We want a folding quadcopter frame for people who film from the air and travel by car or train. It's sold as a kit without motors or electronics. Buyers fit 11-inch propellers on a 700 mm motor diagonal and take off at 2.2 kg. That includes 500 g of camera and gimbal and a 600 g battery, about 150 × 47 × 35 mm. Each motor pulls up to 11 N. Plan for 3 g on the payload and on landing, and 10 N knocks at a motor, from any side. The frame itself should weigh 650 g.

Folded, with legs and motors on and propellers off, it has to go in a case of 700 × 400 × 350 mm inside. A knock on the end of a folded arm should hit the frame before the motor. Folding should take under two minutes with nothing more than a pocket key, and an arm must never fold in the air. The gimbal and camera hang 180 mm below their mounting face and must clear level ground. Packs and cameras vary, so owners need a way to balance the craft. It will stand in wet grass. Motors bolt on with M3 screws, in cross patterns from 16 × 19 to 25 × 30 mm, and each has three 3 mm leads that should run protected. The gimbal uses M3 on a 20 mm square and the power board M3 on a 45 mm square.

We expect 4,000 kits a year. I'd like to sell at €150, so it should cost us no more than €60 to make. We're a small model-aircraft hardware shop. We don't stock or cut carbon or glass laminate, and tooling has to earn its money back in the first year.

# The design

**What the arms have to do**

Four motors at 11 N lift 44 N, twice the 21.6 N take-off weight. A 3 g landing is 2.2 × 9.81 × 3 = 65 N. The camera pulls 15 N at 3 g and the battery 18 N. A knock at a motor is 10 N, in any direction.

The case decides how the arms fold. With the pivot 281 mm from the motor and a guard 84 mm beyond it, an arm is 365 mm long. Arms that fold down would reach 107 mm below the skids, so the folded frame couldn't stand, and at about 380 mm high it would fit the case only on its side. Front arms that fold forward would make the package about 895 mm long. So all four swing rearward about upright pivots.

Open, the front arms stand 10° ahead of sideways and the rear arms 45° behind. The motors are then 650 mm apart in front and 484 mm behind, with a 701 mm diagonal. The closest pair, front to rear on one side, is 420 mm apart, so 279 mm propellers clear by 141 mm. The front arms fold through 82.5° and the rear ones through 45°. A folded front arm crosses the place where the open rear arm stands, so the rear arms fold first and open last.

**Holding a long arm in a thin body**

Full thrust puts 11 × 281 = 3.1 N·m into each pivot. A single plate would take that in its weakest direction. I use two plates 25 mm apart, so each pivot loads them in their own planes with 3.1 N·m / 26 mm = 119 N. This works only if the plates can't slide over each other. A 4 mm stainless sleeve is therefore pressed through each arm's root, and its 3.96 mm journals run in reamed 4 mm holes in both plates. An M3 screw passes through it, and its lock nut sets the drag.

The plates are 1.2 mm 7075-T6. A moulded body would save the routing, but filled nylon has roughly a tenth of the stiffness and would need much thicker sections. Blanking dies would cut plates faster, but every €4,000 of tooling adds €1 to each of the first year's kits. I rout the plates, and both share one outline.

The arm is 16 mm 7075 tube with a 0.6 mm wall. From the root clamp to the motor it bends 11 × 252³ / (3 × 71,700 × 862) = 0.95 mm. A 12 mm tube with the same wall has 350 mm⁴ in place of 862 and would bend two and a half times as far. At the pivot hole, the weakest section, the nominal stress is about 41 MPa. The tube is sawn, and both its holes are drilled in one jig so that they are parallel.

Split clamps in PA6-GF30 hold the tube at both ends. At 16,000 of each half a year, moulding is the clear choice, and all four arms use the same pieces. The sleeve stops the tube from twisting at the root. At the motor, the tip of a short M3 screw enters the upper wall and keeps the pad level.

**Catches that mustn't let go in flight**

Each arm snaps into one catch when open and another when folded. The eight catches are also the body's spacers. They are acetal, which takes up little water and makes a good spring. Each is a C with a stiff upper lip and a long lower lip, slit free round the seat, whose barb presses the tube home. The flight catch is symmetrical about its middle plane, so one moulding serves all four arms; so does the stow catch.

I estimate that a flight catch lets go at about 30 N. It sits 40 mm from the pivot, so that is only 30 × 40 / 281 = 4.3 N at the motor, less than the 10 N knock. A snap alone won't do. In flight, a 3 × 18 mm shoulder screw passes through the upper lip into a brass insert in the lower one and bars the mouth. Its shoulder seats on the insert; a plain screw would draw the lips together. A 2 mm key takes it out before folding.

**Motor mounts**

A 1.5 mm 7075 plate carries each motor on a flat 48 mm pad, with radial slots for M3 patterns from 16 × 19 to 25 × 30 mm. Its six M2 screws are countersunk, so a wide motor can lie over them. The plate runs on to a guard 84 mm beyond the motor axis, which meets the case wall first. Leads run through the arm. The 4 mm sleeve crosses the 14.8 mm bore and leaves 5.4 mm on each side, and rubber bushes cover both ends of the tube.

**Balance, battery and legs**

Two 12 mm rails, 67 mm apart, hang in rubber rings under the body. Camera plate and battery tray slide on them in pinch clamps. The rotors' centre lies 58.5 mm behind the body's datum and the camera plate 175.5 mm behind it, under the tail end of the rails. The camera therefore pulls tailward with 0.5 × 117 = 58.5 kg·mm. The centred battery answers with 0.6 × 30.5 = 18.3 kg·mm. Body and electronics must give the rest, so the camera slides 60 mm forward and the tray 16 mm either way.

The rails pass through two PA6-GF30 arches, which carry 8 mm skids 318 mm apart. Separate legs with brackets would add screws and pieces to every kit. One spreader ties the skids, because landing pushes them apart. The arches' eyes and feet and the tees close right round their tubes and are glued, so a broken arch is replaced together with the other arch, rails, skids, tees and spreader. The old rails are sawn through to free the battery tray's clamps, which sit between the arches. Foam sleeves meet the ground, and rubber caps close the skids' ends.

**Putting it together**

Inserts go in first, then the arms are built complete. Hangers and six catches are screwed to the lower plate. Each arm is set on its pivot part folded and swung into its flight catch. The tail catches follow, then the top plate, pivot screws and lock screws. Battery tray and legs are held in place while the rails are pushed through them. Then the legs are glued to the rails, and the camera plate follows. To change an arm, the owner removes the lock and pivot screws and the 16 top screws, and lifts the top plate. For a rear arm, its tail catch has to be unscrewed from below as well, where the rail bars a straight key.

**Check against the brief**

- Diagonal and propellers: met, 701 mm, with 141 mm between the closest discs.
- Case: met. Folded, it is 600 × 342 × 275 mm, with 75 mm left above for motors.
- Frame mass: missed. I estimate about 750 g, since thin metal plates and tubes and some 180 screws, nuts and inserts add up. At 2.2 kg with the full payload, that leaves only 350 g for motors, propellers and electronics, which is tight. Thinner plates would bend more: could you accept 750 g, with 100 g less camera or battery?
- Gimbal clearance: met, 209 mm under the plate for the 180 mm that gimbal and camera hang down.
- Battery: met. The arches leave 88 mm for the 47 mm pack. A 150 mm pack does use up some of the camera's forward travel.
- Motor, gimbal and board patterns: met. The motor slots are described above; M3 holes lie on a 20 mm square in the camera plate and on a 45 mm square in the lower plate.
- Leads: not met yet. The tip of the M3 screw near the motor stands 0.4 mm into the bore, and the short run from the tube's end round the pad to the motor is open. So the box must also hold four braided sleeves, which aren't in the model yet, 120 mm long, one for each arm. The owner draws it over the leads, past that screw and up to the motor.
- End knocks: met for a flat wall, which touches the guard first.
- Arms staying open: missed. Catch and lock screw are both there, to be tested under load, but a loose screw can be forgotten, and the snap alone gives way at 4.3 N. A captive spring pin that shuts by itself must replace it, sized for 10 × 281 / 40 = 70 N at the catch. Its guide, its spring and the way it is drawn back for folding have to be worked out.
- Thrust and knocks at a motor: not shown for the whole arm. The 41 MPa at the pivot hole leaves out its notch and fatigue, which have to be worked out. Clamps, mount and catch have to be loaded with 11 N upward and 10 N from every side.
- Landing and payload at 3 g: to be tested. Half the landing load on one skid pulls each arch off the far rail with 32.5 × 125.5 / 67 / 2 = 30 N; all of it on one skid pulls with 61 N. I would count on only 44 N from a snap clip, so the arches have closed eyes, whose 2 mm walls carry 61 / (2 × 2 × 8) = 1.9 MPa. The 6 mm bridge between them bends at 61 × 57 / 45.5 = 76 MPa, where damp filled nylon breaks at around 110 MPa. Glue keeps the eyes from sliding on the rails. A hard fore-and-aft knock can still push rails and legs together through the rubber rings, until the legs meet the rings after 6 mm.
- Folding time and balance: to be tested. A tight pivot may need a last push into the catch, and the four lock screws are loose while the frame is folded.
- Wet grass: anodised aluminium, acetal and stainless sleeves serve it. Blackened steel screws and nuts would rust, so all of them are stainless too. To be tested.
- Cost, and payback of the 13 moulds within a year: not costed. Both have to be worked out, against your €60, before any mould is ordered. Routed plates, one outline for both, and mouldings shared by all four arms serve it.

The weak spot in stiffness is the body: I estimate that full thrust lifts the rear motors about 5 mm, most of it from the plates and their supports.

The model below has neither the spring pins nor the braided sleeves yet. Both hold up its release, as do the tests and sums still open above and your answer on mass.

design.py (build123d, millimetres) builds the pieces and their assembly, and ends with product, the parts list, where each made piece names the folder of its shop programs. Its other words: bodies: what moves as one, the first standing still; joins: how the copies of a body hold; joints: a tree, each at 0 in the pose drawn; after: joints that move first; holds_by: the pair that keeps a setting, or hand, or load; stops: copies that meet at the end of a range; followers: pushed along until they touch; order: each copy with the way it comes from, and how far; show: about six seconds of the product at work; comes_out: pulls right out; limbs: a latch, tab or flap that bends as part of its piece; carries: the load of its use; yearly: how many are made in a year; spec: the ratings, loads, sizes and flows of such a product; drives: what moves each axis; tools: tool points with their payload. Part 1 of 2:

FILE: design.py
"""Folding quadcopter frame kit, 700 mm class: sold bare, without motors or electronics. The wide nose points to -y."""
import math

from build123d import *


DRAFT = 0.75  # degrees, on the mouldings
SLOPE = math.tan(math.radians(DRAFT))
POCKET_WEB = 1.6  # what is left between pockets that are cored from both faces
CLEAR_M2, CLEAR_M25, CLEAR_M3 = 2.3, 2.8, 3.2
INSERT_WALL = 0.5  # a heat-set insert is d + 1 across
GRIP, SLEEVE_GRIP = 0.04, 0.02  # a side, by which an insert and a pivot sleeve are tight in their holes
SPLIT = 0.3  # half the gap that a split clamp's screws draw shut
LEAD_IN = 0.3

# Body: two plates, held apart by the eight catches and tied in shear by the four pivot sleeves
PLATE_T, MOTOR_PLATE_T, CARRIER_T = 1.2, 1.5, 1
PLATE_GAP = 25
LOWER_Z = 244.5  # underside of the lower plate
ARM_Z = LOWER_Z + PLATE_T + PLATE_GAP / 2
UPPER_Z = LOWER_Z + PLATE_T + PLATE_GAP
NOSE = [(0, -119.5), (18, -117)]
SHOULDER = [(88.5, -127.5), (94.7, -91.5)]
WAIST = [(54.5, -68), (49, -30), (55.5, 10.5)]
WING = [(72, 59.5), (107.5, 49.5), (110.5, 58.5), (63.5, 109.5)]
TAIL_HALF, TAIL_START, TAIL_END, TAIL_NOTCH_R = 44.5, 112.5, 144.5, 7
ROUTER_R = 1.2  # inside corners of routed plates
CROSS_R, CROSS_BAR = 28.5, 10
PORT_Y, PORT_D = -56.5, 29.5
WINDOW_Y, WINDOW_W, WINDOW_H, WINDOW_R, WINDOW_BRIDGE = -90, 47, 18, 3, 13
SLIT_X, SLIT_W, SLIT_L, SLIT_YS = 27.5, 2.8, 29, (-70, 44)  # for straps
SLOT_W, SLOT_PITCH, SLOT_END, SLOT_LONG, SLOT_SHORT = 9.2, 17.5, 124, 78, 49
BOARD_SQUARE = 52  # top plate: holes for a controller's damping plate, square and turned by 45 degrees
STACK_LARGE, STACK_SMALL = 45, 30.5  # lower plate: the standard M3 squares of flight controllers and power boards
BOARD_WIDE = (40.5, 72)
LEAD_WINDOW, LEAD_WINDOW_R = [(33, 4), (45, 4), (61, 52), (33, 52)], 3  # lower plate, for the battery's leads
SPARE_HOLES = [(0, 0), (0, -77), (0, -104), (11.5, 69.5)]
KEY_HOLE, LOCK_KEY_HOLE = 5.5, 6.4

# Arms: (pivot x, pivot y, open angle, fold angle, radius of the stow catch), right side
FRONT_ARM = (48.3, -98.7, -10, 82.5, 165)
REAR_ARM = (43.3, 65.8, 45, 45, 68)
ARM_REACH = 281  # pivot to motor axis
TUBE_D, TUBE_WALL, TUBE_L, TUBE_BACK = 16, 0.6, 270, 7
BUSH_D, BUSH_BORE, BUSH_L, BUSH_FLANGE, BUSH_FLANGE_D = 15.2, 12.8, 3, 1, 15.8
PIVOT_SCREW_L = 35
SLEEVE_D, SLEEVE_BORE = 4, CLEAR_M3  # the pivot sleeve runs in holes of both plates that are reamed H7
JOURNAL_D, JOURNAL_L, JOURNAL_CHAMFER = 3.96, 1.5, 0.2
SLEEVE_L = PLATE_GAP + 2 * PLATE_T - 0.4  # short of the plates' faces, so that the nut squeezes the hubs

# Root block, split on the tube's axis
ROOT_END, ROOT_HALF, ROOT_EDGE_R = 29, 9.6, 8.8
ROOT_HUB_D, ROOT_BOSS_Z = 9, 12
ROOT_SCREWS = [(x, y) for x in (6.5, 25) for y in (-15, 15)]
ROOT_BOSS_D, ROOT_PILOT, ROOT_PILOT_Z, ROOT_CORE_D = 6, 1.8, 7, 3.4
ROOT_EAR_W, ROOT_EAR_Z, ROOT_GUSSET = 7, 4, [(3, 25), (2.8, 11)]
ROOT_HEEL, ROOT_HEEL_Y, ROOT_HEEL_H = (3.4, 1.2), 17.3, 0.22  # at their tips the ears seat on each other once the tube is gripped
ROOT_SCREW_D, ROOT_SCREW_L = 2.2, 9.5

# Catches: the seat's centre is the origin, the mouth looks along +x
CATCH_T = 8
SEAT_PLAY = 0.15  # over and under the tube, which the pivot keeps level
BARB, BARB_START = (4.6, -6), 2  # the crest presses the tube home at 37 degrees, and is moulded 0.4 into it
SPRING_R, SPRING_RISE, SPRING_SLIT, SPRING_END = 12, 1, 1.4, 14  # the lower lip is slit free round the seat, to so many degrees above its back
LIP_TOP, LIP_LEAD, LIP_END = -6.4, 1.8, (-7.5, -9.1)  # the lower lip beyond its barb
LIP_PIVOT, LIP_FLEX = (-7.6, -3.6), 10  # it springs open about this point, by so many degrees until it lies on the lower plate
MOUTH_START, MOUTH_FLARE = 6.5, 0.4
CATCH_SCREW_L, CATCH_INSERT_L, INSERT_HOLE_L = 5, 4, 5.5
CATCH_POCKET, CATCH_POCKET_D = (-5, 9.4), 2.8  # cored against sink
FOOT_END, FOOT_SCREW = -9, -14.8  # one screw from below, between two pegs
PEG_D, PEG_L, PEG_PLAY, PEG_SPAN = 2, 1.1, 0.1, 8.4
FOOT_PEGS = [FOOT_SCREW - PEG_SPAN / 2, FOOT_SCREW + PEG_SPAN / 2]
FLIGHT_R = 40  # pivot to flight catch
FLIGHT_BACK, FLIGHT_TIP, FLIGHT_SCREWS = -21, 13.2, (-11, -17.5)
FLIGHT_HOLLOW_X, FLIGHT_HOLLOW_D, FLIGHT_POCKET = -17.2, 3.6, (-16.8, -4.4)
LOCK_X, LOCK_INSERT_L = 9.6, 3
LOCK_SHOULDER_D, LOCK_SHOULDER_L = 3, 18  # the lock screw bars the mouth in flight; its shoulder seats on the insert, so that it can't draw the lips together
LOCK_M, LOCK_PITCH, LOCK_THREAD_L, LOCK_TURNS = 2, 0.4, 3.8, 68
LOCK_HEAD, LOCK_NECK = (5, 2, 2), (1.5, 0.6)  # diameter, height, key; diameter, length
LOCK_LEAN, LOCK_DROP = 0.8, 1.05  # the lip is drawn as moulded: when the tube springs it, the screw's head goes so far out, and down to the upper lip
LOCK_SEAT = LIP_TOP + LOCK_SHOULDER_L - LOCK_DROP
FLIGHT_UPPER = [(FLIGHT_TIP, LOCK_SEAT), (6.8, LOCK_SEAT), (5.3, PLATE_GAP / 2)]  # the upper lip's back
STOW_BACK, STOW_TIP, STOW_SCREWS = -23.5, 12, (-9.8, -20.2)
STOW_UPPER = [(STOW_TIP, 10.3), (0, PLATE_GAP / 2)]
STOW_HOLLOW_X, STOW_HOLLOW_D = -20.5, 10
STOW_POCKETS = [(-15, 8.2), (-20, -8.8)]  # cored against sink

# Motor mount: the origin is where the motor's axis crosses the tube's
PAD_R, PAD_BORE = 24, 11
MOTOR_SLOT_W = 3.2
MOTOR_SLOTS = [(0, 2, 9.5, 12.5), (90, 2, 9.5, 15.5), (45, 4, 8, 11)]  # angle, count, radii: M3 motor patterns 16 x 19 to 25 x 30
GUARD_NECK, GUARD_HALF, GUARD_FLARE, GUARD_TIP = 9.5, 15, (36, 44), 84
GUARD_SLOT, GUARD_SIDE_SLOT = (26.5, 77, 8), (45, 74, 4, 11.2)  # from, to, width, offset
GUARD_EAR, GUARD_EAR_D, GUARD_EAR_HOLE = (24, 11), 6.5, 2.8
NECK_START, NECK_HALF, NECK_FLARE = -48.5, 11, [(-28, 11), (-13, 20)]
SEAT_TOP, SEAT_FLOOR, SEAT_WALL, SEAT_WEB = 13, 7, 1.2, 3.6  # pockets
POST_D, POST_END = 5.4, -6.2
POST_GAP = 0.15  # the clamp's ears seat on the posts once the tube is gripped
PAD_SCREW = (16, 13)
SUNK_HOLE, SUNK_HEAD_D = 2.5, 4.5  # ISO 10642 M2: the pad is flat for motors to 48 across
EAR_SCREW = (-45, 12.5)
CROSS_SCREW_X, CROSS_HEAD_HOLE, CROSS_BOSS_D, CROSS_TIP_HOLE, CROSS_INSERT_L = -33, 6.2, 7, 3.1, 4
TUBE_END = TUBE_L + BUSH_FLANGE - TUBE_BACK - ARM_REACH
CLAMP_END, CLAMP_DEPTH, CLAMP_EDGE_R = -16, 9.6, 8.8  # underside
PAD_SCREW_L, CROSS_SCREW_L = 25, 6

GEAR_Y = 28  # middle of the landing gear
RAIL_D, RAIL_WALL, RAIL_L, RAIL_X, RAIL_Z, RAIL_START = 12, 0.5, 300, 33.5, 222, -115.5
HANGER_SPAN, HANGER_SCREW_PITCH = 159, 9
HANGER_R, HANGER_BORE, HANGER_T, HANGER_HEAD = 11, 15.6, 3.6, (14.5, 6, 6.7)
RING_D, RING_BEAD, RING_FLANGE, RING_BORE = 19.5, 18, 1.6, 11.7
CLAMP_T, CLAMP_R, CLAMP_HALF, CLAMP_POST_X = 9.4, 9, 11.5, 11
PINCH_X, PINCH_R, PINCH_HALF, PINCH_SLIT, PINCH_SEAT, PINCH_SCREW_L = -10.5, 3.5, 5.5, 1.2, 3.6, 10
PINCH_HEAD_D, PINCH_NUT_AF = 4.2, 4.2
CLAMP_INSERT_L, CLAMP_SCREW_L, CLAMP_POCKET, CLAMP_POCKET_D = 4, 5, (5.8, 7.4), 3.2
CARRIER_Z = RAIL_Z - CLAMP_HALF - CARRIER_T
POST_X = RAIL_X + CLAMP_POST_X
CROSS_Y, CROSS_PLATE, CROSS_MIDDLE = 175.5, (106, 23), (45, 34)
CROSS_BORE, CROSS_SIDE_BORE, CROSS_SIDE_X, CROSS_SQUARE = 15, 13.5, 26, 20  # the standard 20 x 20 M3 square
CROSS_TRAVEL = CROSS_Y - CLAMP_T / 2 - (GEAR_Y + HANGER_SPAN / 2 + HANGER_T / 2 + RING_FLANGE)
TRAY, TRAY_CLAMP_SPAN = (112, 92), 76  # battery tray
TRAY_STRAP = (52, 20, 24, 4)  # x, y, length, width
TRAY_SLOT, TRAY_HOLES = (30, 9), (40, 25)
TRAY_SIDE_WINDOW = (35, 24, 10)  # x, length, width
TRAY_WINDOWS = [[(8, 17), (18, 17), (8, 38)], [(29, 9), (39, 9), (39, 41), (13.5, 41)]]

# Landing gear
ARCH_SPAN, ARCH_T = 132, 8
TRAY_TRAVEL = (ARCH_SPAN - ARCH_T - TRAY[1]) / 2
SKID_D, SKID_WALL, SKID_L, SKID_X = 8, 0.5, 390, 159
FOAM_D, FOAM_BORE, FOAM_L, FOAM_SPAN = 24, 7, 75, 256
SKID_Z = FOAM_D / 2
EYE_WALL, EYE_PLAY, EYE_BLEND, FOOT_L = 2, 0.03, 2, 14  # arches and tees are closed round rails and skids, and glued
CHORD = 4
ARCH_TOP = 238.5
THIGH_ARC = ((-288, -260), 600)  # centre and radius of the leg's three edges
SHIN_ARC = ((-100, 35), 264)
INNER_ARC = ((-26.5, 39), 184.5)
BRIDGE_Z, BRIDGE_T, BRIDGE_GROOVE = 212, 6, (1, 24)  # underside, depth, and from where to where each half is cored
WEB_START, WEB_END = 44, 107
KNEE_EYE, KNEE_EYE_D = (112.5, 173), 6.5
RECESS_RIM, RECESS_END = 1.8, 20  # the knee's recess runs on down the shin as a groove
ARCH_POCKETS = {(40, 215): 2.4, (39, 233.2): 6, (106.6, 170.6): 2.6}  # cored against sink at hip and knee
TEE_L, TEE_SOCKET_D, TEE_REACH, TEE_FLOOR = 18, 11.6, 25, 6
TEE_BORE = (SKID_D / 2 + 0.02, SKID_D / 2 + 0.19)  # radius at the floor and at the mouth
CAP_D, CAP_L, CAP_END, CAP_BORE = 10.4, 18, 2, 7.5

# Standard parts: d: (head diameter, head height, key)
CAP_HEADS = {2: (3.8, 2, 1.5), 2.5: (4.5, 2.5, 2), 3: (5.5, 3, 2.5)}
NUTS = {2: (4, 1.6, 0), 3: (5.5, 2.4, 1.6)}  # flats, height, nylon collar

UP = (Align.CENTER, Align.CENTER, Align.MIN)
DOWN = (Align.CENTER, Align.CENTER, Align.MAX)
FLIP = Rot(180, 0, 0)
BOTH_WAYS = (Location(), FLIP)
SIDES = (1, -1)


def arm_places():
    """Front right, front left, rear right, rear left: the open arm, its flight catch and its stow catch."""
    places = []
    for x, y, angle, fold, stow_r in (FRONT_ARM, REAR_ARM):
        for side in SIDES:
            arm = Location((side * x, y, ARM_Z), (0, 0, angle if side > 0 else 180 - angle))
            flight = arm * Pos(FLIGHT_R, 0, 0) * Rot(0, 0, side * 90)
            stow = arm * Rot(0, 0, side * fold) * Pos(stow_r, 0, 0) * Rot(0, 0, -side * 90)
            places.append((arm, flight, stow))
    return zip(*places)


ARMS, FLIGHTS, STOWS = arm_places()
TUBE_ENDS = [Location((-TUBE_BACK, 0, 0), (0, -90, 0)), Location((TUBE_L - TUBE_BACK, 0, 0), (0, 90, 0))]
MOUNTS = [arm * Pos(ARM_REACH, 0, 0) for arm in ARMS]
TOP_SCREWS = [c * Pos(x, 0, 0) for catches, xs in ((FLIGHTS, FLIGHT_SCREWS), (STOWS, STOW_SCREWS)) for c in catches for x in xs]
FOOT_SCREWS = [c * Pos(FOOT_SCREW, 0, 0) * FLIP for c in FLIGHTS + STOWS]
LOCKS = [c * Pos(LOCK_X, 0, 0) for c in FLIGHTS]
HANGERS = [Pos(side * RAIL_X, GEAR_Y + end * HANGER_SPAN / 2, RAIL_Z) for end in (-1, 1) for side in SIDES]
HANGER_SCREWS = [h * Pos(side * HANGER_SCREW_PITCH / 2, 0, LOWER_Z - RAIL_Z) for h in HANGERS for side in SIDES]
CLAMPS = [Location((side * RAIL_X, y, RAIL_Z), (0, 0, 90 - 90 * side))
          for y in (CROSS_Y, GEAR_Y - TRAY_CLAMP_SPAN / 2, GEAR_Y + TRAY_CLAMP_SPAN / 2) for side in SIDES]
PINCHES = CLAMPS[:2] + [at * FLIP for at in CLAMPS[2:]]  # the tray's clamps are turned over, to be set from below
PAD_SCREWS = [(x, side * y) for x, y in (EAR_SCREW, (-PAD_SCREW[0], PAD_SCREW[1]), PAD_SCREW) for side in SIDES]


def plan(places):
    return [(p.position.X, p.position.Y) for p in places]


def corners(sketch, *points):
    return [sketch.vertices().sort_by_distance((*p, 0))[0] for p in points]


def walls(piece, pull):
    """The faces that lie along a mould's pull."""
    return piece.faces().filter_by(lambda f: abs(f.normal_at().dot(pull.direction)) < 0.5)


def mirrored(points):
    return [(side * x, y) for x, y in points for side in SIDES]


# ---------------------------------------------------------------- routed plates

def body_blank():
    """The outline, windows and holes that top and lower plate share."""
    with BuildPart() as plate:
        with BuildSketch() as outline:
            with BuildLine():
                TangentArc(*NOSE, tangent=(1, 0))
                Polyline(NOSE[1], *SHOULDER, WAIST[0])
                ThreePointArc(*WAIST)
                Polyline(WAIST[2], *WING, (TAIL_HALF, TAIL_START), (TAIL_HALF, TAIL_END), (0, TAIL_END))
                Line((0, TAIL_END), NOSE[0])
            make_face()
            mirror(about=Plane.YZ)
            fillet(corners(outline, *mirrored([*SHOULDER, WAIST[0], *WING[:3], (TAIL_HALF, TAIL_START), (TAIL_HALF, TAIL_END)])), ROUTER_R)
            fillet(corners(outline, *mirrored([NOSE[1], WING[3]])), 6)
            with Locations((0, TAIL_END)):
                Circle(TAIL_NOTCH_R, mode=Mode.SUBTRACT)
        extrude(amount=PLATE_T)
        with BuildSketch() as cross:
            Circle(CROSS_R)
            Rectangle(2 * CROSS_R, CROSS_BAR, mode=Mode.SUBTRACT)
            Rectangle(CROSS_BAR, 2 * CROSS_R, mode=Mode.SUBTRACT)
            fillet(cross.vertices(), ROUTER_R)
        extrude(amount=PLATE_T, mode=Mode.SUBTRACT)
        with BuildSketch():  # camera lead window and cable port
            with Locations((0, WINDOW_Y)):
                RectangleRounded(WINDOW_W, WINDOW_H, WINDOW_R)
            with Locations((0, PORT_Y)):
                Circle(PORT_D / 2 + WINDOW_BRIDGE, mode=Mode.SUBTRACT)
                Circle(PORT_D / 2)
        extrude(amount=PLATE_T, mode=Mode.SUBTRACT)
        with BuildSketch():  # strap slits and tail slots
            with Locations(mirrored([(SLIT_X, y) for y in SLIT_YS])):
                RectangleRounded(SLIT_W, SLIT_L, ROUTER_R)
            with Locations((0, SLOT_END - SLOT_LONG / 2)):
                RectangleRounded(SLOT_W, SLOT_LONG, ROUTER_R)
            with Locations(mirrored([(SLOT_PITCH, SLOT_END - SLOT_SHORT / 2)])):
                RectangleRounded(SLOT_W, SLOT_SHORT, ROUTER_R)
        extrude(amount=PLATE_T, mode=Mode.SUBTRACT)
        with BuildSketch():
            with GridLocations(*BOARD_WIDE, 2, 2):
                Circle(CLEAR_M3 / 2)
            with Locations(SPARE_HOLES):
                Circle(CLEAR_M3 / 2)
            with Locations(plan(ARMS)):
                Circle(SLEEVE_D / 2)
            with Locations(plan(HANGER_SCREWS)):
                Circle(CLEAR_M25 / 2)
            with Locations(plan(arm * Pos(*at) for arm in ARMS for at in ROOT_SCREWS)):  # a driver reaches the root blocks
                Circle(KEY_HOLE / 2)
            with Locations(plan(lock * Pos(LOCK_LEAN / 2, 0) for lock in LOCKS)):
                Circle(LOCK_KEY_HOLE / 2)
        extrude(amount=PLATE_T, mode=Mode.SUBTRACT)
    return plate.part


def make_body_plate():
    """The top plate."""
    blank = body_blank()
    with BuildPart() as plate:
        add(blank)
        with PolarLocations(BOARD_SQUARE / math.sqrt(2), 8):
            Hole(CLEAR_M3 / 2)
        with Locations(plan(TOP_SCREWS)):
            Hole(CLEAR_M25 / 2)
    return plate.part


def make_lower_plate():
    """Locates the catches by their pegs. The small board pattern is turned by 45 degrees, onto the cross."""
    blank = body_blank()
    with BuildPart() as plate:
        add(blank)
        with BuildSketch() as windows:
            Polygon(*LEAD_WINDOW, align=None)
            fillet(windows.vertices(), LEAD_WINDOW_R)
            mirror(about=Plane.YZ)
        extrude(amount=PLATE_T, both=True, mode=Mode.SUBTRACT)
        with GridLocations(STACK_LARGE, STACK_LARGE, 2, 2):
            Hole(CLEAR_M3 / 2)
        with PolarLocations(STACK_SMALL / math.sqrt(2), 4):
            Hole(CLEAR_M3 / 2)
        with Locations(plan(FOOT_SCREWS)):
            Hole(CLEAR_M25 / 2)
        with Locations(plan(catch * Pos(x, 0) for catch in FLIGHTS + STOWS for x in FOOT_PEGS)):
            Hole((PEG_D + PEG_PLAY) / 2)
    return plate.part


def motor_holes():
    """Shaft bore and eight radial slots for the motor's M3 screws."""
    with BuildSketch() as holes:
        Circle(PAD_BORE / 2)
        for angle, count, inner, outer in MOTOR_SLOTS:
            with PolarLocations((inner + outer) / 2, count, start_angle=angle):
                SlotCenterToCenter(outer - inner, MOTOR_SLOT_W)
    return holes.sketch


def mount_plan():
    """The round pad and the neck that flares into it."""
    with BuildSketch() as area:
        Polygon((NECK_START, 0), (0, 0), NECK_FLARE[1], NECK_FLARE[0], (NECK_START, NECK_HALF), align=None)
        mirror(about=Plane.XZ)
        Circle(PAD_R)
    return area.sketch


def make_motor_plate():
    """Neck, pad and slotted guard. Its screws are sunk, so that the motor lies flat."""
    area, holes = mount_plan(), motor_holes()
    shoulder = (GUARD_TIP - GUARD_HALF, GUARD_HALF)
    bends = [(GUARD_FLARE[0], GUARD_NECK), (GUARD_FLARE[1], GUARD_HALF)]
    ears = [(GUARD_EAR[0], side * GUARD_EAR[1]) for side in SIDES]
    with BuildPart() as plate:
        with BuildSketch() as outline:
            with BuildLine():
                Polyline((GUARD_TIP, 0), (0, 0), (0, GUARD_NECK), *bends, shoulder)
                TangentArc((GUARD_TIP, 0), shoulder, tangent=(0, 1))
            make_face()
            mirror(about=Plane.XZ)
            add(area)
            fillet(corners(outline, *[(x, side * y) for x, y in bends + NECK_FLARE[:1] for side in SIDES]), 6)
            with Locations(ears):
                Circle(GUARD_EAR_D / 2)
            with Locations([(EAR_SCREW[0], 0)]):
                SlotCenterToCenter(2 * EAR_SCREW[1], 2 * (EAR_SCREW[0] - NECK_START), rotation=90)
            nooks = [(EAR_SCREW[0] + POST_D / 2, NECK_HALF), (GUARD_EAR[0] - 3, GUARD_EAR[1] + 1), (GUARD_EAR[0] + 3, GUARD_NECK)]
            fillet(corners(outline, *[(x, side * y) for x, y in nooks for side in SIDES]), ROUTER_R)
        extrude(amount=MOTOR_PLATE_T)
        extrude(holes, MOTOR_PLATE_T, mode=Mode.SUBTRACT)
        with BuildSketch():
            start, end, width = GUARD_SLOT
            with Locations(((start + end) / 2, 0)):
                RectangleRounded(end - start, width, 3)
            start, end, width, across = GUARD_SIDE_SLOT
            with Locations([((start + end) / 2, side * across) for side in SIDES]):
                SlotOverall(end - start, width)
            with Locations(ears):
                Circle(GUARD_EAR_HOLE / 2)
            with Locations((CROSS_SCREW_X, 0)):
                Circle(CROSS_HEAD_HOLE / 2)
        extrude(amount=MOTOR_PLATE_T, mode=Mode.SUBTRACT)
        with Locations([(x, y, MOTOR_PLATE_T) for x, y in PAD_SCREWS]):
            CounterSinkHole(SUNK_HOLE / 2, SUNK_HEAD_D / 2, counter_sink_angle=90)
    return plate.part


def make_cross_plate():
    """Carries the camera gimbal."""
    with BuildPart() as plate:
        with BuildSketch() as outline:
            RectangleRounded(*CROSS_PLATE, 4)
            RectangleRounded(*CROSS_MIDDLE, 4)
            fillet(corners(outline, *mirrored([(CROSS_MIDDLE[0] / 2, s * CROSS_PLATE[1] / 2) for s in SIDES])), ROUTER_R)
            Circle(CROSS_BORE / 2, mode=Mode.SUBTRACT)
            with GridLocations(2 * CROSS_SIDE_X, 0, 2, 1):
                Circle(CROSS_SIDE_BORE / 2, mode=Mode.SUBTRACT)
            with GridLocations(CROSS_SQUARE, CROSS_SQUARE, 2, 2):
                Circle(CLEAR_M3 / 2, mode=Mode.SUBTRACT)
            with GridLocations(2 * POST_X, 0, 2, 1):
                Circle(CLEAR_M3 / 2, mode=Mode.SUBTRACT)
        extrude(amount=CARRIER_T)
    return plate.part


def make_battery_tray():
    """The pack is strapped under it, through the slots in its edges. A key reaches the pinch screws through the outer windows."""
    with BuildPart() as tray:
        with BuildSketch():
            RectangleRounded(*TRAY, 4)
            SlotOverall(*TRAY_SLOT, mode=Mode.SUBTRACT)
            x, length, width = TRAY_SIDE_WINDOW
            with GridLocations(2 * x, 0, 2, 1):
                RectangleRounded(length, width, 3, mode=Mode.SUBTRACT)
            x, y, length, width = TRAY_STRAP
            with GridLocations(2 * x, 2 * y, 2, 2):
                SlotOverall(length, width, rotation=90, mode=Mode.SUBTRACT)
            for pattern in (TRAY_HOLES, (2 * POST_X, TRAY_CLAMP_SPAN)):
                with GridLocations(*pattern, 2, 2):
                    Circle(CLEAR_M3 / 2, mode=Mode.SUBTRACT)
        extrude(amount=CARRIER_T)
        with BuildSketch() as windows:
            for points in TRAY_WINDOWS:
                Polygon(*points, align=None)
            fillet(windows.vertices(), ROUTER_R)
            mirror(about=Plane.YZ)
            mirror(about=Plane.XZ)
        extrude(amount=CARRIER_T, both=True, mode=Mode.SUBTRACT)
    return tray.part


# ---------------------------------------------------------------- tubes

def tube(outside, bore, length):
    """Along y, about its middle."""
    with BuildPart() as piece:
        with BuildSketch(Plane.XZ):
            Circle(outside / 2)
            Circle(bore / 2, mode=Mode.SUBTRACT)
        extrude(amount=length / 2, both=True)
    return piece.part


def make_arm_tube():
    """The pivot sleeve passes through it and the tip of the mount's cross screw enters its upper wall, so that the motor pad stays level."""
    with BuildPart() as arm:
        with BuildSketch(Plane.YZ.offset(-TUBE_BACK)):
            Circle(TUBE_D / 2)
            Circle(TUBE_D / 2 - TUBE_WALL, mode=Mode.SUBTRACT)
        extrude(amount=TUBE_L)
        Hole(SLEEVE_D / 2)
        with Locations((ARM_REACH + CROSS_SCREW_X, 0)):
            Cylinder(CROSS_TIP_HOLE / 2, TUBE_D, align=UP, mode=Mode.SUBTRACT)
    return arm.part


def make_pivot_sleeve():
    """Turns with the arm, and keeps the motor leads off the pivot screw. Its journals pass the arm's bending into the planes of the plates."""
    end = SLEEVE_L / 2
    with BuildPart() as sleeve:
        with BuildSketch(Plane.XZ) as section:
            Polygon((SLEEVE_BORE / 2, 0), (SLEEVE_D / 2, 0), (SLEEVE_D / 2, end - JOURNAL_L), (JOURNAL_D / 2, end - JOURNAL_L), (JOURNAL_D / 2, end),
                    (SLEEVE_BORE / 2, end), align=None)
            chamfer(corners(section, (JOURNAL_D / 2, end)), JOURNAL_CHAMFER)
        revolve(axis=Axis.Z)
        mirror(about=Plane.XY)
    return sleeve.part


def make_lead_bush():
    """Keeps the motor leads off the edge of an arm tube's end, which bears on z = 0."""
    with BuildPart() as bush:
        with BuildSketch(Plane.XZ) as section:
            Polygon((BUSH_BORE / 2, -BUSH_L), (BUSH_D / 2 - 0.5, -BUSH_L), (BUSH_D / 2, 1 - BUSH_L), (BUSH_D / 2, 0), (BUSH_FLANGE_D / 2, 0),
                    (BUSH_FLANGE_D / 2, BUSH_FLANGE), (BUSH_BORE / 2, BUSH_FLANGE), align=None)
            fillet(corners(section, (BUSH_BORE / 2, BUSH_FLANGE)), 0.8)
        revolve(axis=Axis.Z)
    return bush.part


def make_rail():
    return tube(RAIL_D, RAIL_D - 2 * RAIL_WALL, RAIL_L)


def make_skid():
    return tube(SKID_D, SKID_D - 2 * SKID_WALL, SKID_L)


def make_spreader():
    return tube(SKID_D, SKID_D - 2 * SKID_WALL, 2 * (SKID_X - TEE_FLOOR))


def make_foam_sleeve():
    return tube(FOAM_D, FOAM_BORE, FOAM_L)


# ---------------------------------------------------------------- arm mouldings

def insert_hole(d, depth=INSERT_HOLE_L):
    """The hole for a heat-set insert, down from z = 0; beyond the insert's seat it tapers on, to core the wall."""
    seat = d / 2 + INSERT_WALL - GRIP
    with BuildPart() as hole:
        Cylinder(seat, INSERT_HOLE_L, align=DOWN)
        if depth > INSERT_HOLE_L:
            Cone(seat - 0.2 - depth * SLOPE, seat - 0.2, depth, align=DOWN)
    return hole.part


def root_half(way):
    """Half a root block with its four ears, on the upper (1) or lower (-1) side of the tube. The hub's face is the friction face."""
    face = Plane((0, 0, way * SPLIT), x_dir=(1, 0, 0), z_dir=(0, 0, way))
    with BuildPart() as half:
        with BuildSketch(face):
            with Locations(((ROOT_END - TUBE_BACK) / 2, 0)):
                Rectangle(ROOT_END + TUBE_BACK, 2 * ROOT_HALF)
        extrude(amount=ROOT_HALF - SPLIT, taper=DRAFT)
        fillet(half.edges().filter_by(Axis.X).group_by(Axis.Z)[-1 if way > 0 else 0], ROOT_EDGE_R)
        with BuildSketch(face):
            Circle(ROOT_HUB_D / 2)
        extrude(amount=PLATE_GAP / 2 - SPLIT, taper=DRAFT)
        with BuildSketch(face):
            with Locations([(x, 0) for x, y in ROOT_SCREWS[::2]]):
                SlotCenterToCenter(2 * ROOT_SCREWS[1][1], ROOT_EAR_W, rotation=90)
        extrude(amount=ROOT_EAR_Z - SPLIT, taper=DRAFT)
        with BuildSketch(face), Locations([(x, math.copysign(ROOT_HEEL_Y, y)) for x, y in ROOT_SCREWS]):
            RectangleRounded(*ROOT_HEEL, 0.5)
        extrude(amount=-ROOT_HEEL_H)
        for x, y in ROOT_SCREWS[::2]:  # a gusset ties each ear to the shell
            for (width, length), z in zip(ROOT_GUSSET, (ROOT_EAR_Z, ROOT_HALF - 0.6)):
                with BuildSketch(face.offset(z - SPLIT)), Locations((x, 0)):
                    Rectangle(width, length)
            loft()
        Cylinder(TUBE_D / 2, 4 * ROOT_END, rotation=(0, 90, 0), mode=Mode.SUBTRACT)
        with Locations(face.offset(PLATE_GAP / 2 - SPLIT)):
            CounterSinkHole(SLEEVE_D / 2 - SLEEVE_GRIP, SLEEVE_D / 2 + LEAD_IN, counter_sink_angle=90)
    return half.part


def make_root_cap():
    half = root_half(1)
    with BuildPart() as cap:
        add(half)
        with Locations(ROOT_SCREWS):
            Hole(ROOT_SCREW_D / 2 + 0.15)
    return cap.part


def make_root_base():
    half = root_half(-1)
    face = Plane((0, 0, -SPLIT), x_dir=(1, 0, 0), z_dir=(0, 0, -1))
    with BuildPart() as base:
        add(half)
        with BuildSketch(face), Locations(ROOT_SCREWS):
            Circle(ROOT_BOSS_D / 2)
        extrude(amount=ROOT_BOSS_Z - SPLIT, taper=DRAFT)
        with Locations(ROOT_SCREWS):
            Hole(ROOT_PILOT / 2)
        with BuildSketch(Plane.XY.offset(-ROOT_BOSS_Z)), Locations(ROOT_SCREWS):
            Circle(ROOT_CORE_D / 2)
        extrude(amount=ROOT_BOSS_Z - ROOT_PILOT_Z, taper=DRAFT, mode=Mode.SUBTRACT)
    return base.part


def catch_profile(back, tip, upper):
    """A C as high as the gap between the plates. The upper lip is stiff and lies on the top plate. The lower one is a long spring
    that wraps round the seat; just beyond the travel that frees the tube, it lies on the lower plate."""
    high, seat_r, slit_r = PLATE_GAP / 2, TUBE_D / 2 + SEAT_PLAY, SPRING_R + SPRING_SLIT
    with BuildSketch(Plane.XZ) as profile:
        with BuildLine():
            seat = CenterArc((SEAT_PLAY, 0), seat_r, 90, 180)
            spring = CenterArc((0, SPRING_RISE), SPRING_R, 180 - SPRING_END, 90 + SPRING_END)
            slit = CenterArc((0, SPRING_RISE), slit_r, 180 - SPRING_END, SPRING_END + math.degrees(math.acos(-FOOT_END / slit_r)))
            TangentArc(slit @ 0, spring @ 0, tangent=-(slit % 0))
            Polyline(spring @ 1, (tip, LIP_END[1]), (tip, LIP_END[0]), (tip - LIP_LEAD, LIP_TOP), (MOUTH_START, LIP_TOP), BARB, (BARB_START, -seat_r), seat @ 1)
            Polyline(seat @ 0, (MOUTH_START, seat_r), (tip, seat_r + MOUTH_FLARE), *upper, (back, high), (back, -high), (FOOT_END, -high), slit @ 1)
        make_face()
    return profile.sketch


def catch_body(profile, hollow_x, hollow_d, pockets, screws):
    """The profile with its draft, lightening hole and cored pockets, the holes for the inserts, and the pegs under its foot."""
    hole = insert_hole(2.5)
    with BuildPart() as catch:
        extrude(profile, CATCH_T / 2, dir=(0, -1, 0))
        with Locations((hollow_x, 0)):
            Cylinder(hollow_d / 2, 2 * CATCH_T, rotation=(90, 0, 0), mode=Mode.SUBTRACT)
        draft(walls(catch, Axis.Y), Plane.XZ, DRAFT)
        with BuildSketch(Plane.XZ.offset(CATCH_T / 2)), Locations(pockets):
            Circle(CATCH_POCKET_D / 2)
        extrude(amount=(POCKET_WEB - CATCH_T) / 2, taper=DRAFT, mode=Mode.SUBTRACT)
        mirror(about=Plane.XZ)
        with Locations([Pos(x, 0, PLATE_GAP / 2) for x in screws] + [FLIP * Pos(FOOT_SCREW, 0, PLATE_GAP / 2)]):
            add(hole, mode=Mode.SUBTRACT)
        with Locations([(x, 0, -PLATE_GAP / 2 - PEG_L) for x in FOOT_PEGS]):
            Cylinder(PEG_D / 2, 2 * PEG_L, align=UP)
        chamfer(catch.edges().group_by(Axis.Z)[0], LEAD_IN)
    return catch.part


def make_flight_catch():
    """Holds an arm open; the lock screw passes through its upper lip into an insert in the lower one."""
    body = catch_body(catch_profile(FLIGHT_BACK, FLIGHT_TIP, FLIGHT_UPPER), FLIGHT_HOLLOW_X, FLIGHT_HOLLOW_D, [CATCH_POCKET, FLIGHT_POCKET], FLIGHT_SCREWS)
    with BuildPart() as catch:
        add(body)
        with BuildSketch(), Locations(((FLIGHT_BACK + FLIGHT_TIP) / 2, 0)):
            RectangleRounded(FLIGHT_TIP - FLIGHT_BACK - 0.4, CATCH_T + 1, 3)
        extrude(amount=PLATE_GAP, both=True, mode=Mode.INTERSECT)
        with BuildSketch(), Locations((LOCK_X + LOCK_LEAN / 2, 0)):
            SlotCenterToCenter(LOCK_LEAN, CLEAR_M3)
        extrude(amount=PLATE_GAP, mode=Mode.SUBTRACT)
        with Locations((LOCK_X, 0)):
            Cylinder(LOCK_M / 2 + INSERT_WALL - GRIP, PLATE_GAP, align=DOWN, mode=Mode.SUBTRACT)
    return catch.part


def make_stow_catch():
    """Holds an arm folded."""
    return catch_body(catch_profile(STOW_BACK, STOW_TIP, STOW_UPPER), STOW_HOLLOW_X, STOW_HOLLOW_D, [CATCH_POCKET, *STOW_POCKETS], STOW_SCREWS)


def make_motor_seat():
    """Upper half of the tube clamp, and a rim under the motor plate. It is open under the pad, so that the heads of the motor's
    screws bear on the plate. The mould parts at its top."""
    area = mount_plan()
    top = Plane((0, 0, SEAT_TOP), x_dir=(1, 0, 0), z_dir=(0, 0, -1))
    floor, rim = Plane.XY.offset(SEAT_FLOOR), SEAT_TOP - SEAT_FLOOR
    with BuildPart() as pocket:
        with BuildSketch(top):
            add(area)
            offset(amount=-SEAT_WALL, kind=Kind.INTERSECTION)
        extrude(amount=rim, taper=DRAFT)
        with BuildSketch(floor), Locations((TUBE_END + SEAT_WALL, 0)):  # the neck keeps its floor
            Rectangle(-NECK_START, 2 * PAD_R, align=(Align.MAX, Align.CENTER))
        extrude(amount=SEAT_WALL, mode=Mode.SUBTRACT)
        with BuildSketch(floor), Locations(PAD_SCREWS):
            Circle(POST_D / 2 + 0.2)
        extrude(amount=rim, taper=DRAFT, mode=Mode.SUBTRACT)
        with BuildSketch(floor), Locations([(-PAD_SCREW[0] - 0.8, side * (PAD_SCREW[1] + POST_D / 2)) for side in SIDES]):  # webs from posts to rim
            Rectangle(SEAT_WEB, POST_D)
        extrude(amount=rim, taper=DRAFT, mode=Mode.SUBTRACT)
        with BuildSketch(floor), Locations((CROSS_SCREW_X, 0)):
            Circle(CROSS_BOSS_D / 2)
        extrude(amount=rim, taper=DRAFT, mode=Mode.SUBTRACT)
        with Locations((TUBE_END + SEAT_WALL, 0)):
            Cylinder(TUBE_D / 2 + SEAT_WALL, -NECK_START, rotation=(0, -90, 0), align=UP, mode=Mode.SUBTRACT)
    with BuildPart() as seat:
        extrude(top * area, rim, dir=(0, 0, -1), taper=DRAFT)
        with BuildSketch(top), Locations(((NECK_START + TUBE_END + SEAT_WALL) / 2 + 0.1, 0)):
            Rectangle(TUBE_END + SEAT_WALL - NECK_START - 0.2, 2 * CLAMP_DEPTH + 0.4)
        extrude(amount=SEAT_TOP - SPLIT, taper=DRAFT)
        with BuildSketch(top), Locations(PAD_SCREWS[:4]):
            Circle(POST_D / 2)
        extrude(amount=SEAT_TOP + SPLIT - POST_GAP, taper=DRAFT)
        with BuildSketch(top), Locations([(x, y - math.copysign(POST_D / 2, y)) for x, y in PAD_SCREWS[:4]]):  # webs from posts to tube seat
            Rectangle(SEAT_WEB, SEAT_WEB)
        extrude(amount=SEAT_TOP - SPLIT, taper=DRAFT)
        with BuildSketch(top), Locations(PAD_SCREWS[4:]):
            Circle(POST_D / 2)
        extrude(amount=SEAT_TOP - POST_END, taper=DRAFT)
        add(pocket.part, mode=Mode.SUBTRACT)
        with Locations((TUBE_END, 0)):  # the tube's bush stops on the seat's end
            Cylinder(TUBE_D / 2, -NECK_START, rotation=(0, -90, 0), align=UP, mode=Mode.SUBTRACT)
            Cylinder(BUSH_BORE / 2 + LEAD_IN, 4 * SEAT_WALL, rotation=(0, 90, 0), mode=Mode.SUBTRACT)  # wider than the bush's bore, for the motor leads
        with Locations([(x, y, POST_END) for x, y in PAD_SCREWS]):
            Cone(CLEAR_M2 / 2 + 0.2, CLEAR_M2 / 2, SEAT_TOP - POST_END, align=UP, mode=Mode.SUBTRACT)
        with Locations((CROSS_SCREW_X, 0, SEAT_TOP)):
            CounterBoreHole(CLEAR_M3 / 2, 3 / 2 + INSERT_WALL - GRIP, CROSS_INSERT_L)
    return seat.part


def make_motor_clamp():
    """Lower half of the tube clamp; the motor leads leave by its open end."""
    face = Plane((0, 0, -SPLIT), x_dir=(1, 0, 0), z_dir=(0, 0, -1))
    with BuildPart() as clamp:
        with BuildSketch(face):
            with Locations(((NECK_START + CLAMP_END) / 2, 0)):
                Rectangle(CLAMP_END - NECK_START, 2 * CLAMP_DEPTH)
        extrude(amount=CLAMP_DEPTH - SPLIT, taper=DRAFT)
        fillet(clamp.edges().filter_by(Axis.X).group_by(Axis.Z)[0], CLAMP_EDGE_R)
        with BuildSketch(face):
            for x, y in PAD_SCREWS[0:4:2]:
                with Locations((x, 0)):
                    SlotCenterToCenter(2 * y, POST_D, rotation=90)
        extrude(amount=-POST_END - SPLIT, taper=DRAFT)
        Cylinder(TUBE_D / 2, -4 * NECK_START, rotation=(0, 90, 0), mode=Mode.SUBTRACT)
        with Locations(PAD_SCREWS[:4]):
            Hole(CLEAR_M2 / 2)
    return clamp.part


# ---------------------------------------------------------------- rail fittings and landing gear

def make_hanger():
    """Screwed under the lower plate; the rail runs through its rubber ring."""
    top = LOWER_Z - RAIL_Z
    (width, thick, high), hole = HANGER_HEAD, insert_hole(2.5)
    with BuildPart() as hanger:
        with BuildSketch(Plane.XZ):
            Circle(HANGER_R)
            Polygon((-HANGER_R + 0.5, 3), (HANGER_R - 0.5, 3), (width / 2 - 0.5, top - 1), (0.5 - width / 2, top - 1), align=None)
        extrude(amount=HANGER_T / 2, taper=DRAFT)
        with BuildSketch(Plane.XZ), Locations((0, top - high / 2)):
            Rectangle(width + 1, high)
        extrude(amount=thick / 2, taper=DRAFT)
        mirror(about=Plane.XZ)
        Cylinder(HANGER_BORE / 2, 2 * thick, rotation=(90, 0, 0), mode=Mode.SUBTRACT)
        with Locations([(s * HANGER_SCREW_PITCH / 2, 0, top) for s in SIDES]):
            add(hole, mode=Mode.SUBTRACT)
    return hanger.part


def make_hanger_ring():
    """Grips the rail and keeps the motors' shaking from the camera. Its bead is pushed through the hanger."""
    half, end = HANGER_T / 2, HANGER_T / 2 + RING_FLANGE
    with BuildPart() as ring:
        with BuildSketch() as section:
            Polygon((RING_BORE / 2, -end), (HANGER_BORE / 2 - 0.4, -end), (RING_BEAD / 2, -half - 0.4), (RING_BEAD / 2, -half), (HANGER_BORE / 2, -half),
                    (HANGER_BORE / 2, half), (RING_D / 2, half), (RING_D / 2, end), (RING_BORE / 2, end), align=None)
            fillet(corners(section, (RING_D / 2, end), (RING_BORE / 2, end), (RING_BORE / 2, -end)), 0.6)
        revolve(axis=Axis.Y)
    return ring.part


def make_rail_clamp():
    """A ring with a threaded post on one side and pinch jaws on the other."""
    post_r, hole = CLAMP_T / 2, insert_hole(3, CLAMP_HALF)
    with BuildPart() as clamp:
        with BuildSketch(Plane.XZ):
            Circle(CLAMP_R)
            Polygon((0, -CLAMP_R + 0.2), (CLAMP_POST_X - post_r, -CLAMP_HALF), (CLAMP_POST_X + CLAMP_T, -CLAMP_HALF), (CLAMP_POST_X + CLAMP_T, CLAMP_HALF),
                    (CLAMP_POST_X - post_r, CLAMP_HALF), (0, CLAMP_R - 0.2), align=None)
            with Locations((PINCH_X, 0)):
                Rectangle(3 * PINCH_R, 2 * PINCH_HALF)
        extrude(amount=CLAMP_T / 2, taper=DRAFT)
        with BuildSketch(Plane.XZ.offset(CLAMP_T / 2)):
            Circle(RAIL_D / 2 + CLAMP_T / 2 * SLOPE)
        extrude(amount=-CLAMP_T / 2, taper=DRAFT, mode=Mode.SUBTRACT)
        with BuildSketch(Plane.XZ.offset(CLAMP_T / 2)), Locations((PINCH_X, 0)):
            Rectangle(CLAMP_T + 3, PINCH_SLIT)
        extrude(amount=-CLAMP_T / 2, taper=DRAFT, mode=Mode.SUBTRACT)
        with BuildSketch(Plane.XZ.offset(CLAMP_T / 2)), Locations([(CLAMP_POCKET[0], s * CLAMP_POCKET[1]) for s in SIDES]):  # cored against sink
            Circle(CLAMP_POCKET_D / 2)
        extrude(amount=(POCKET_WEB - CLAMP_T) / 2, taper=DRAFT, mode=Mode.SUBTRACT)
        mirror(about=Plane.XZ)
        with BuildSketch():
            with Locations((CLAMP_POST_X, 0)):
                Circle(post_r)
            with Locations((PINCH_X, 0)):
                Circle(PINCH_R)
            Polygon((PINCH_X, PINCH_R), (PINCH_X, -PINCH_R), (-RAIL_D / 2, -post_r), (CLAMP_POST_X, -post_r), (CLAMP_POST_X, post_r), (-RAIL_D / 2, post_r), align=None)
        extrude(amount=2 * CLAMP_HALF, both=True, mode=Mode.INTERSECT)
        with Locations(*BOTH_WAYS), Locations((CLAMP_POST_X, 0, CLAMP_HALF)):
            add(hole, mode=Mode.SUBTRACT)
        with Locations((PINCH_X, 0)):
            Hole(CLEAR_M2 / 2)
        with Locations((PINCH_X, 0, PINCH_SEAT)):
            Cylinder(PINCH_HEAD_D / 2, CLAMP_HALF, align=UP, mode=Mode.SUBTRACT)
        with BuildSketch(Plane.XY.offset(-PINCH_SEAT)), Locations((PINCH_X, 0)):
            RegularPolygon(PINCH_NUT_AF / 2, 6, major_radius=False, rotation=30)
        extrude(amount=-CLAMP_HALF, mode=Mode.SUBTRACT)
    return clamp.part


def skid_eye(length):
    """A hub round the skid along z, and its bore, which widens both ways from the middle."""
    with BuildPart() as hub:
        with BuildSketch():
            Circle(SKID_D / 2 + EYE_WALL)
        extrude(amount=length / 2, both=True, taper=DRAFT)
    with BuildPart() as bore:
        with BuildSketch():
            Circle(SKID_D / 2 + EYE_PLAY)
        extrude(amount=length / 2, taper=-DRAFT)
        with Locations((0, 0, length / 2)):
            Cone(SKID_D / 2, SKID_D / 2 + 2 * LEAD_IN, 2 * LEAD_IN, align=DOWN)
        mirror(about=Plane.XY)
    return hub.part, bore.part


def leg_band(inset, low, high, left, right):
    """The area of one leg, drawn in from its edges by inset, within a box."""
    with BuildSketch() as band:
        with Locations(((left + right) / 2, (low + high) / 2)):
            Rectangle(right - left, high - low)
        for centre, radius in (THIGH_ARC, SHIN_ARC):
            with Locations(centre):
                Circle(radius - inset, mode=Mode.INTERSECT)
        with Locations(INNER_ARC[0]):
            Circle(INNER_ARC[1] + inset, mode=Mode.SUBTRACT)
    return band.sketch


def make_arch():
    """Two open-web legs and their bridge, lying flat. The rails pass through its eyes, and the skids through its feet."""
    eye_r, (foot, foot_bore) = RAIL_D / 2 + EYE_WALL, skid_eye(FOOT_L)
    leg = leg_band(0, SKID_Z, ARCH_TOP, RAIL_X, 2 * SKID_X)
    web = leg_band(CHORD, SKID_Z, ARCH_TOP, WEB_START, WEB_END)
    recess = leg_band(RECESS_RIM, RECESS_END, ARCH_TOP, WEB_END + RECESS_RIM + 0.5, 2 * SKID_X)
    with BuildSketch() as outline:
        add(leg)
        with Locations((WEB_START / 2, BRIDGE_Z + BRIDGE_T / 2)):
            Rectangle(WEB_START, BRIDGE_T)
        with Locations((RAIL_X, RAIL_Z)):
            Circle(eye_r)
        fillet(corners(outline, (RAIL_X - eye_r, BRIDGE_Z + BRIDGE_T), (RAIL_X, RAIL_Z + eye_r)), EYE_BLEND)
        with Locations((RAIL_X, RAIL_Z)):
            Circle(RAIL_D / 2 + EYE_PLAY, mode=Mode.SUBTRACT)
        mirror(about=Plane.YZ)
    with BuildSketch() as windows:
        add(web)
        fillet(windows.vertices(), 1.5)
        with Locations(KNEE_EYE):
            Circle(KNEE_EYE_D / 2)
        mirror(about=Plane.YZ)
    with BuildSketch() as recesses:
        add(recess)
        with Locations(KNEE_EYE):
            Circle(KNEE_EYE_D / 2 + RECESS_RIM, mode=Mode.SUBTRACT)
        start, end = BRIDGE_GROOVE
        with Locations(((start + end) / 2, BRIDGE_Z + BRIDGE_T / 2)):
            SlotOverall(end - start, BRIDGE_T - 2 * RECESS_RIM)
        for at, d in ARCH_POCKETS.items():
            with Locations(at):
                Circle(d / 2)
        mirror(about=Plane.YZ)
    face = Plane.XY.offset(ARCH_T / 2)
    with BuildPart() as arch:
        extrude(outline.sketch, ARCH_T / 2, dir=(0, 0, 1))
        draft(walls(arch, Axis.Z), Plane.XY, DRAFT)
        extrude(face * windows.sketch, ARCH_T / 2, dir=(0, 0, -1), taper=DRAFT, mode=Mode.SUBTRACT)
        extrude(face * recesses.sketch, (ARCH_T - POCKET_WEB) / 2, dir=(0, 0, -1), taper=DRAFT, mode=Mode.SUBTRACT)
        mirror(about=Plane.XY)
        with Locations(mirrored([(SKID_X, SKID_Z)])):
            add(foot)
            add(foot_bore, mode=Mode.SUBTRACT)
    return arch.part


def make_tee():
    """Closed round a skid, since landing pulls on the spreader. That is glued into its socket, toward -x."""
    hub, bore = skid_eye(TEE_L)
    with BuildPart() as tee:
        add(hub, rotation=(90, 0, 0))
        with BuildSketch():
            Polygon((0, 0), (0, TEE_SOCKET_D / 2), (0.2 - TEE_REACH, TEE_SOCKET_D / 2), (-TEE_REACH, 0), align=None)
        revolve(axis=Axis.X)
        add(bore, rotation=(90, 0, 0), mode=Mode.SUBTRACT)
        with Locations((-TEE_FLOOR, 0)):
            Cone(*TEE_BORE, TEE_REACH - TEE_FLOOR, rotation=(0, -90, 0), align=UP, mode=Mode.SUBTRACT)
    return tee.part

def make_skid_cap():
    """The skid's end bears on z = 0."""
    with BuildPart() as cap:
        with Locations((0, 0, CAP_END)):
            Cylinder(CAP_D / 2, CAP_L, align=DOWN)
        fillet(cap.edges().sort_by(Axis.Z)[-1], 3)
        Cylinder(CAP_BORE / 2, CAP_L, align=DOWN, mode=Mode.SUBTRACT)
        chamfer(cap.edges().group_by(Axis.Z)[0].sort_by(SortBy.RADIUS)[0], 0.4)
    return cap.part


# ---------------------------------------------------------------- standard parts

def make_socket_screw(d, length):
    head, high, key = CAP_HEADS[d]
    with BuildPart() as screw:
        Cylinder(head / 2, high, align=UP)
        chamfer(screw.edges().sort_by(Axis.Z)[-1], d / 10)
        Cylinder(d / 2, length, align=DOWN)
        with BuildSketch(Plane.XY.offset(high)):
            RegularPolygon(key / 2, 6, major_radius=False)
        extrude(amount=-0.55 * high, mode=Mode.SUBTRACT)
    return screw.part


def make_lock_screw():
    """A socket shoulder screw; the shoulder's end bears on z = 0."""
    (head, high, key), (neck, neck_l) = LOCK_HEAD, LOCK_NECK
    with BuildPart() as screw:
        Cylinder(LOCK_SHOULDER_D / 2, LOCK_SHOULDER_L, align=UP)
        with Locations((0, 0, LOCK_SHOULDER_L)):
            Cylinder(head / 2, high, align=UP)
        Cylinder(neck / 2, neck_l, align=DOWN)
        with Locations((0, 0, -neck_l)):
            Cylinder(LOCK_M / 2, LOCK_THREAD_L - neck_l, align=DOWN)
        ends = screw.edges().group_by(Axis.Z)
        chamfer(ends[0] + ends[-1], LOCK_M / 10)
        with BuildSketch(Plane.XY.offset(LOCK_SHOULDER_L + high)):
            RegularPolygon(key / 2, 6, major_radius=False)
        extrude(amount=-0.55 * high, mode=Mode.SUBTRACT)
    return screw.part


def make_button_screw(length):
    """ISO 7380 M3"""
    with BuildPart() as screw:
        with BuildSketch(Plane.XZ):
            with BuildLine():
                Polyline((1.2, 1.65), (0, 1.65), (0, -length), (1.5, -length), (1.5, 0), (2.85, 0), (2.85, 0.3))
                RadiusArc((1.2, 1.65), (2.85, 0.3), 3)
            make_face()
        revolve(axis=Axis.Z)
        with BuildSketch(Plane.XY.offset(1.65)):
            RegularPolygon(1, 6, major_radius=False)
        extrude(amount=-1.1, mode=Mode.SUBTRACT)
    return screw.part


def make_sunk_screw(length):
    """ISO 10642 M2"""
    with BuildPart() as screw:
        Cone(1, SUNK_HEAD_D / 2, SUNK_HEAD_D / 2 - 1, align=DOWN)
        Cylinder(1, length, align=DOWN)
        with BuildSketch():
            RegularPolygon(1.3 / 2, 6, major_radius=False)
        extrude(amount=-0.8, mode=Mode.SUBTRACT)
    return screw.part


def make_root_screw():
    with BuildPart() as screw:
        Cylinder(2.1, 1.8, align=UP)
        fillet(screw.edges().sort_by(Axis.Z)[-1], 0.9)
        Cylinder(ROOT_SCREW_D / 2, ROOT_SCREW_L, align=DOWN)
        chamfer(screw.edges().sort_by(Axis.Z)[0], 0.8)
        with Locations((0, 0, 1.8)), PolarLocations(0, 2, angular_range=180):
            Box(2, 0.5, 2, mode=Mode.SUBTRACT)
    return screw.part


def make_nut(d):
    """ISO 4032, or ISO 10511 with its nylon collar."""
    flats, high, collar = NUTS[d]
    with BuildPart() as nut:
        with BuildSketch():
            RegularPolygon(flats / 2, 6, major_radius=False)
        extrude(amount=high)
        if collar:
            Cylinder(flats / 2 - 0.2, high + collar, align=UP)
        Hole(d / 2)
    return nut.part


def make_insert(d, length):
    with BuildPart() as insert:
        Cylinder(d / 2 + INSERT_WALL, length, align=DOWN)
        Hole(d / 2)
    return insert.part


if __name__ == "__main__":
    arm_tube, sleeve, root_cap, root_base = make_arm_tube(), make_pivot_sleeve(), make_root_cap(), make_root_base()
    flight_catch, stow_catch = make_flight_catch(), make_stow_catch()
    motor_plate, motor_seat, motor_clamp = make_motor_plate(), make_motor_seat(), make_motor_clamp()
    bush = make_lead_bush()
    hanger, ring, rail, rail_clamp = make_hanger(), make_hanger_ring(), make_rail(), make_rail_clamp()
    arch, skid, tee, foam, cap = make_arch(), make_skid(), make_tee(), make_foam_sleeve(), make_skid_cap()
    plate_screw, pivot_screw, root_screw = make_socket_screw(2.5, CATCH_SCREW_L), make_socket_screw(3, PIVOT_SCREW_L), make_root_screw()
    pad_screw, cross_screw, lock_screw = make_sunk_screw(PAD_SCREW_L), make_button_screw(CROSS_SCREW_L), make_lock_screw()
    pinch_screw, carrier_screw = make_socket_screw(2, PINCH_SCREW_L), make_button_screw(CLAMP_SCREW_L)
    lock_nut, small_nut, cross_insert = make_nut(3), make_nut(2), make_insert(3, CROSS_INSERT_L)
    insert, lock_insert, clamp_insert = make_insert(2.5, CATCH_INSERT_L), make_insert(LOCK_M, LOCK_INSERT_L), make_insert(3, CLAMP_INSERT_L)
    half_gap = PLATE_GAP / 2
    assembly = Compound(children=[
        Location((0, 0, LOWER_Z)) * make_lower_plate(),  # Lower plate-1
        Location((0, 0, UPPER_Z)) * make_body_plate(),  # Body plate-1
        *[at * flight_catch for at in FLIGHTS],  # Flight catch
        *[at * stow_catch for at in STOWS],  # Stow catch
        *[at * Pos(0, 0, half_gap) * insert for at in TOP_SCREWS + FOOT_SCREWS],  # Catch insert
        *[at * Pos(0, 0, half_gap + PLATE_T) * plate_screw for at in TOP_SCREWS + FOOT_SCREWS],  # Catch screw
        *[at * Pos(0, 0, LIP_TOP) * lock_insert for at in LOCKS],  # Lock insert
        *[at * Pos(0, 0, LIP_TOP) * lock_screw for at in LOCKS],  # Lock screw
        *[at * Pos(0, 0, half_gap + PLATE_T) * pivot_screw for at in ARMS],  # Pivot screw
        *[at * FLIP * Pos(0, 0, half_gap + PLATE_T) * lock_nut for at in ARMS],  # Pivot nut
        *[at * sleeve for at in ARMS],  # Pivot sleeve
        *[at * arm_tube for at in ARMS],  # Arm tube
        *[at * end * bush for at in ARMS for end in TUBE_ENDS],  # Lead bush
        *[at * root_cap for at in ARMS],  # Root cap
        *[at * root_base for at in ARMS],  # Root base
        *[at * Pos(x, y, ROOT_EAR_Z) * root_screw for at in ARMS for x, y in ROOT_SCREWS],  # Root screw
        *[at * motor_seat for at in MOUNTS],  # Motor seat
        *[at * motor_clamp for at in MOUNTS],  # Motor clamp
        *[at * Pos(0, 0, SEAT_TOP) * motor_plate for at in MOUNTS],  # Motor plate
        *[at * Pos(x, y, SEAT_TOP + MOTOR_PLATE_T) * pad_screw for at in MOUNTS for x, y in PAD_SCREWS],  # Pad screw
        *[at * Pos(x, y, POST_END) * FLIP * small_nut for at in MOUNTS for x, y in PAD_SCREWS],  # Mount nut
        *[at * Pos(CROSS_SCREW_X, 0, SEAT_TOP) * cross_screw for at in MOUNTS],  # Cross screw
        *[at * Pos(CROSS_SCREW_X, 0, SEAT_TOP) * cross_insert for at in MOUNTS],  # Cross insert
        *[at * hanger for at in HANGERS],  # Hanger
        *[at * ring for at in HANGERS],  # Hanger ring
        *[at * insert for at in HANGER_SCREWS],  # Hanger insert
        *[at * Pos(0, 0, PLATE_T) * plate_screw for at in HANGER_SCREWS],  # Hanger screw
        *[Location((side * RAIL_X, RAIL_START + RAIL_L / 2, RAIL_Z)) * rail for side in SIDES],  # Rail
        *[at * rail_clamp for at in PINCHES],  # Rail clamp
        *[at * way * Pos(CLAMP_POST_X, 0, CLAMP_HALF) * clamp_insert for at in CLAMPS for way in BOTH_WAYS],  # Clamp insert
        *[at * Pos(PINCH_X, 0, PINCH_SEAT) * pinch_screw for at in PINCHES],  # Pinch screw
        *[at * Pos(PINCH_X, 0, -PINCH_SEAT) * Rot(0, 0, 30) * FLIP * small_nut for at in PINCHES],  # Pinch nut
        *[at * FLIP * Pos(CLAMP_POST_X, 0, CLAMP_HALF + CARRIER_T) * carrier_screw for at in CLAMPS],  # Carrier screw
        Location((0, CROSS_Y, CARRIER_Z)) * make_cross_plate(),  # Cross plate-1
        Location((0, GEAR_Y, CARRIER_Z)) * make_battery_tray(),  # Battery tray-1
        *[Location((0, GEAR_Y + end * ARCH_SPAN / 2, 0), (90, 0, 0)) * arch for end in (-1, 1)],  # Arch
        *[Location((side * SKID_X, GEAR_Y, SKID_Z)) * skid for side in SIDES],  # Skid
        *[Location((side * SKID_X, GEAR_Y, SKID_Z), (0, 0, 90 - 90 * side)) * tee for side in SIDES],  # Tee
        Location((0, GEAR_Y, SKID_Z), (0, 0, 90)) * make_spreader(),  # Spreader-1
        *[Location((side * SKID_X, GEAR_Y + end * FOAM_SPAN / 2, SKID_Z)) * foam for end in (-1, 1) for side in SIDES],  # Foam sleeve
        *[Location((side * SKID_X, GEAR_Y + end * SKID_L / 2, SKID_Z), (-90 * end, 0, 0)) * cap for end in (-1, 1) for side in SIDES],  # Skid cap
    ])


# ---------------------------------------------------------------- product

def of(piece, k, each=1):
    """The copies of a piece that belong to unit k (from 0), where every unit has so many."""
    return [f"{piece}-{k * each + i + 1}" for i in range(each)]


def one(piece, k):
    return of(piece, k)[0]


def toward(place, way):
    """A direction of a placed piece, in the product's frame."""
    return [round(v, 5) for v in (place * Pos(*way)).position - place.position]


def put(copies, way, travel):
    return {"put": copies, "from": list(way), "travel": travel}


def made(folder, material, finish="black plastic"):
    return {"folder": folder, "material": material, "finish": finish}


def anodised(folder):
    return made(folder, "aluminium 7075-T6", "#1d1d21 anodised")


def steel(name):
    return {"bought": name, "finish": "stainless steel"}


ABOVE, BELOW, AHEAD, BEHIND = (0, 0, 1), (0, 0, -1), (0, -1, 0), (0, 1, 0)
ARM_NAMES = ["front right", "front left", "rear right", "rear left"]
FOLDS = [FRONT_ARM[3]] * 2 + [REAR_ARM[3]] * 2
UNLOCKED, SWING_IN = 360 * LOCK_TURNS, 32
CATCHES = [(one(piece, k), places[k], tip) for piece, places, tip in (("Flight catch", FLIGHTS, FLIGHT_TIP), ("Stow catch", STOWS, STOW_TIP)) for k in range(4)]
ARM_PIECES = {"Arm tube": 1, "Lead bush": 2, "Root cap": 1, "Root base": 1, "Pivot sleeve": 1, "Root screw": 4, "Motor seat": 1, "Motor clamp": 1,
              "Motor plate": 1, "Pad screw": 6, "Mount nut": 6, "Cross screw": 1, "Cross insert": 1}
CLAMP_PIECES = {"Rail clamp": 1, "Clamp insert": 2, "Pinch screw": 1, "Pinch nut": 1, "Carrier screw": 1}
CARRIERS = {"camera carrier": ("Cross plate-1", (0, 1)), "battery carrier": ("Battery tray-1", (2, 3, 4, 5))}


def foot(piece, n):
    """The screw or insert under catch n; those on top are numbered first."""
    return one(piece, len(TOP_SCREWS) + n)


def catch_steps(n):
    return {"group": f"catch {n + 1}", "steps": [
        {"put": [CATCHES[n][0]]},
        put(of("Catch insert", n, 2), ABOVE, 10),
        put([foot("Catch insert", n)] + of("Lock insert", n) * (n < 4), BELOW, 10)]}
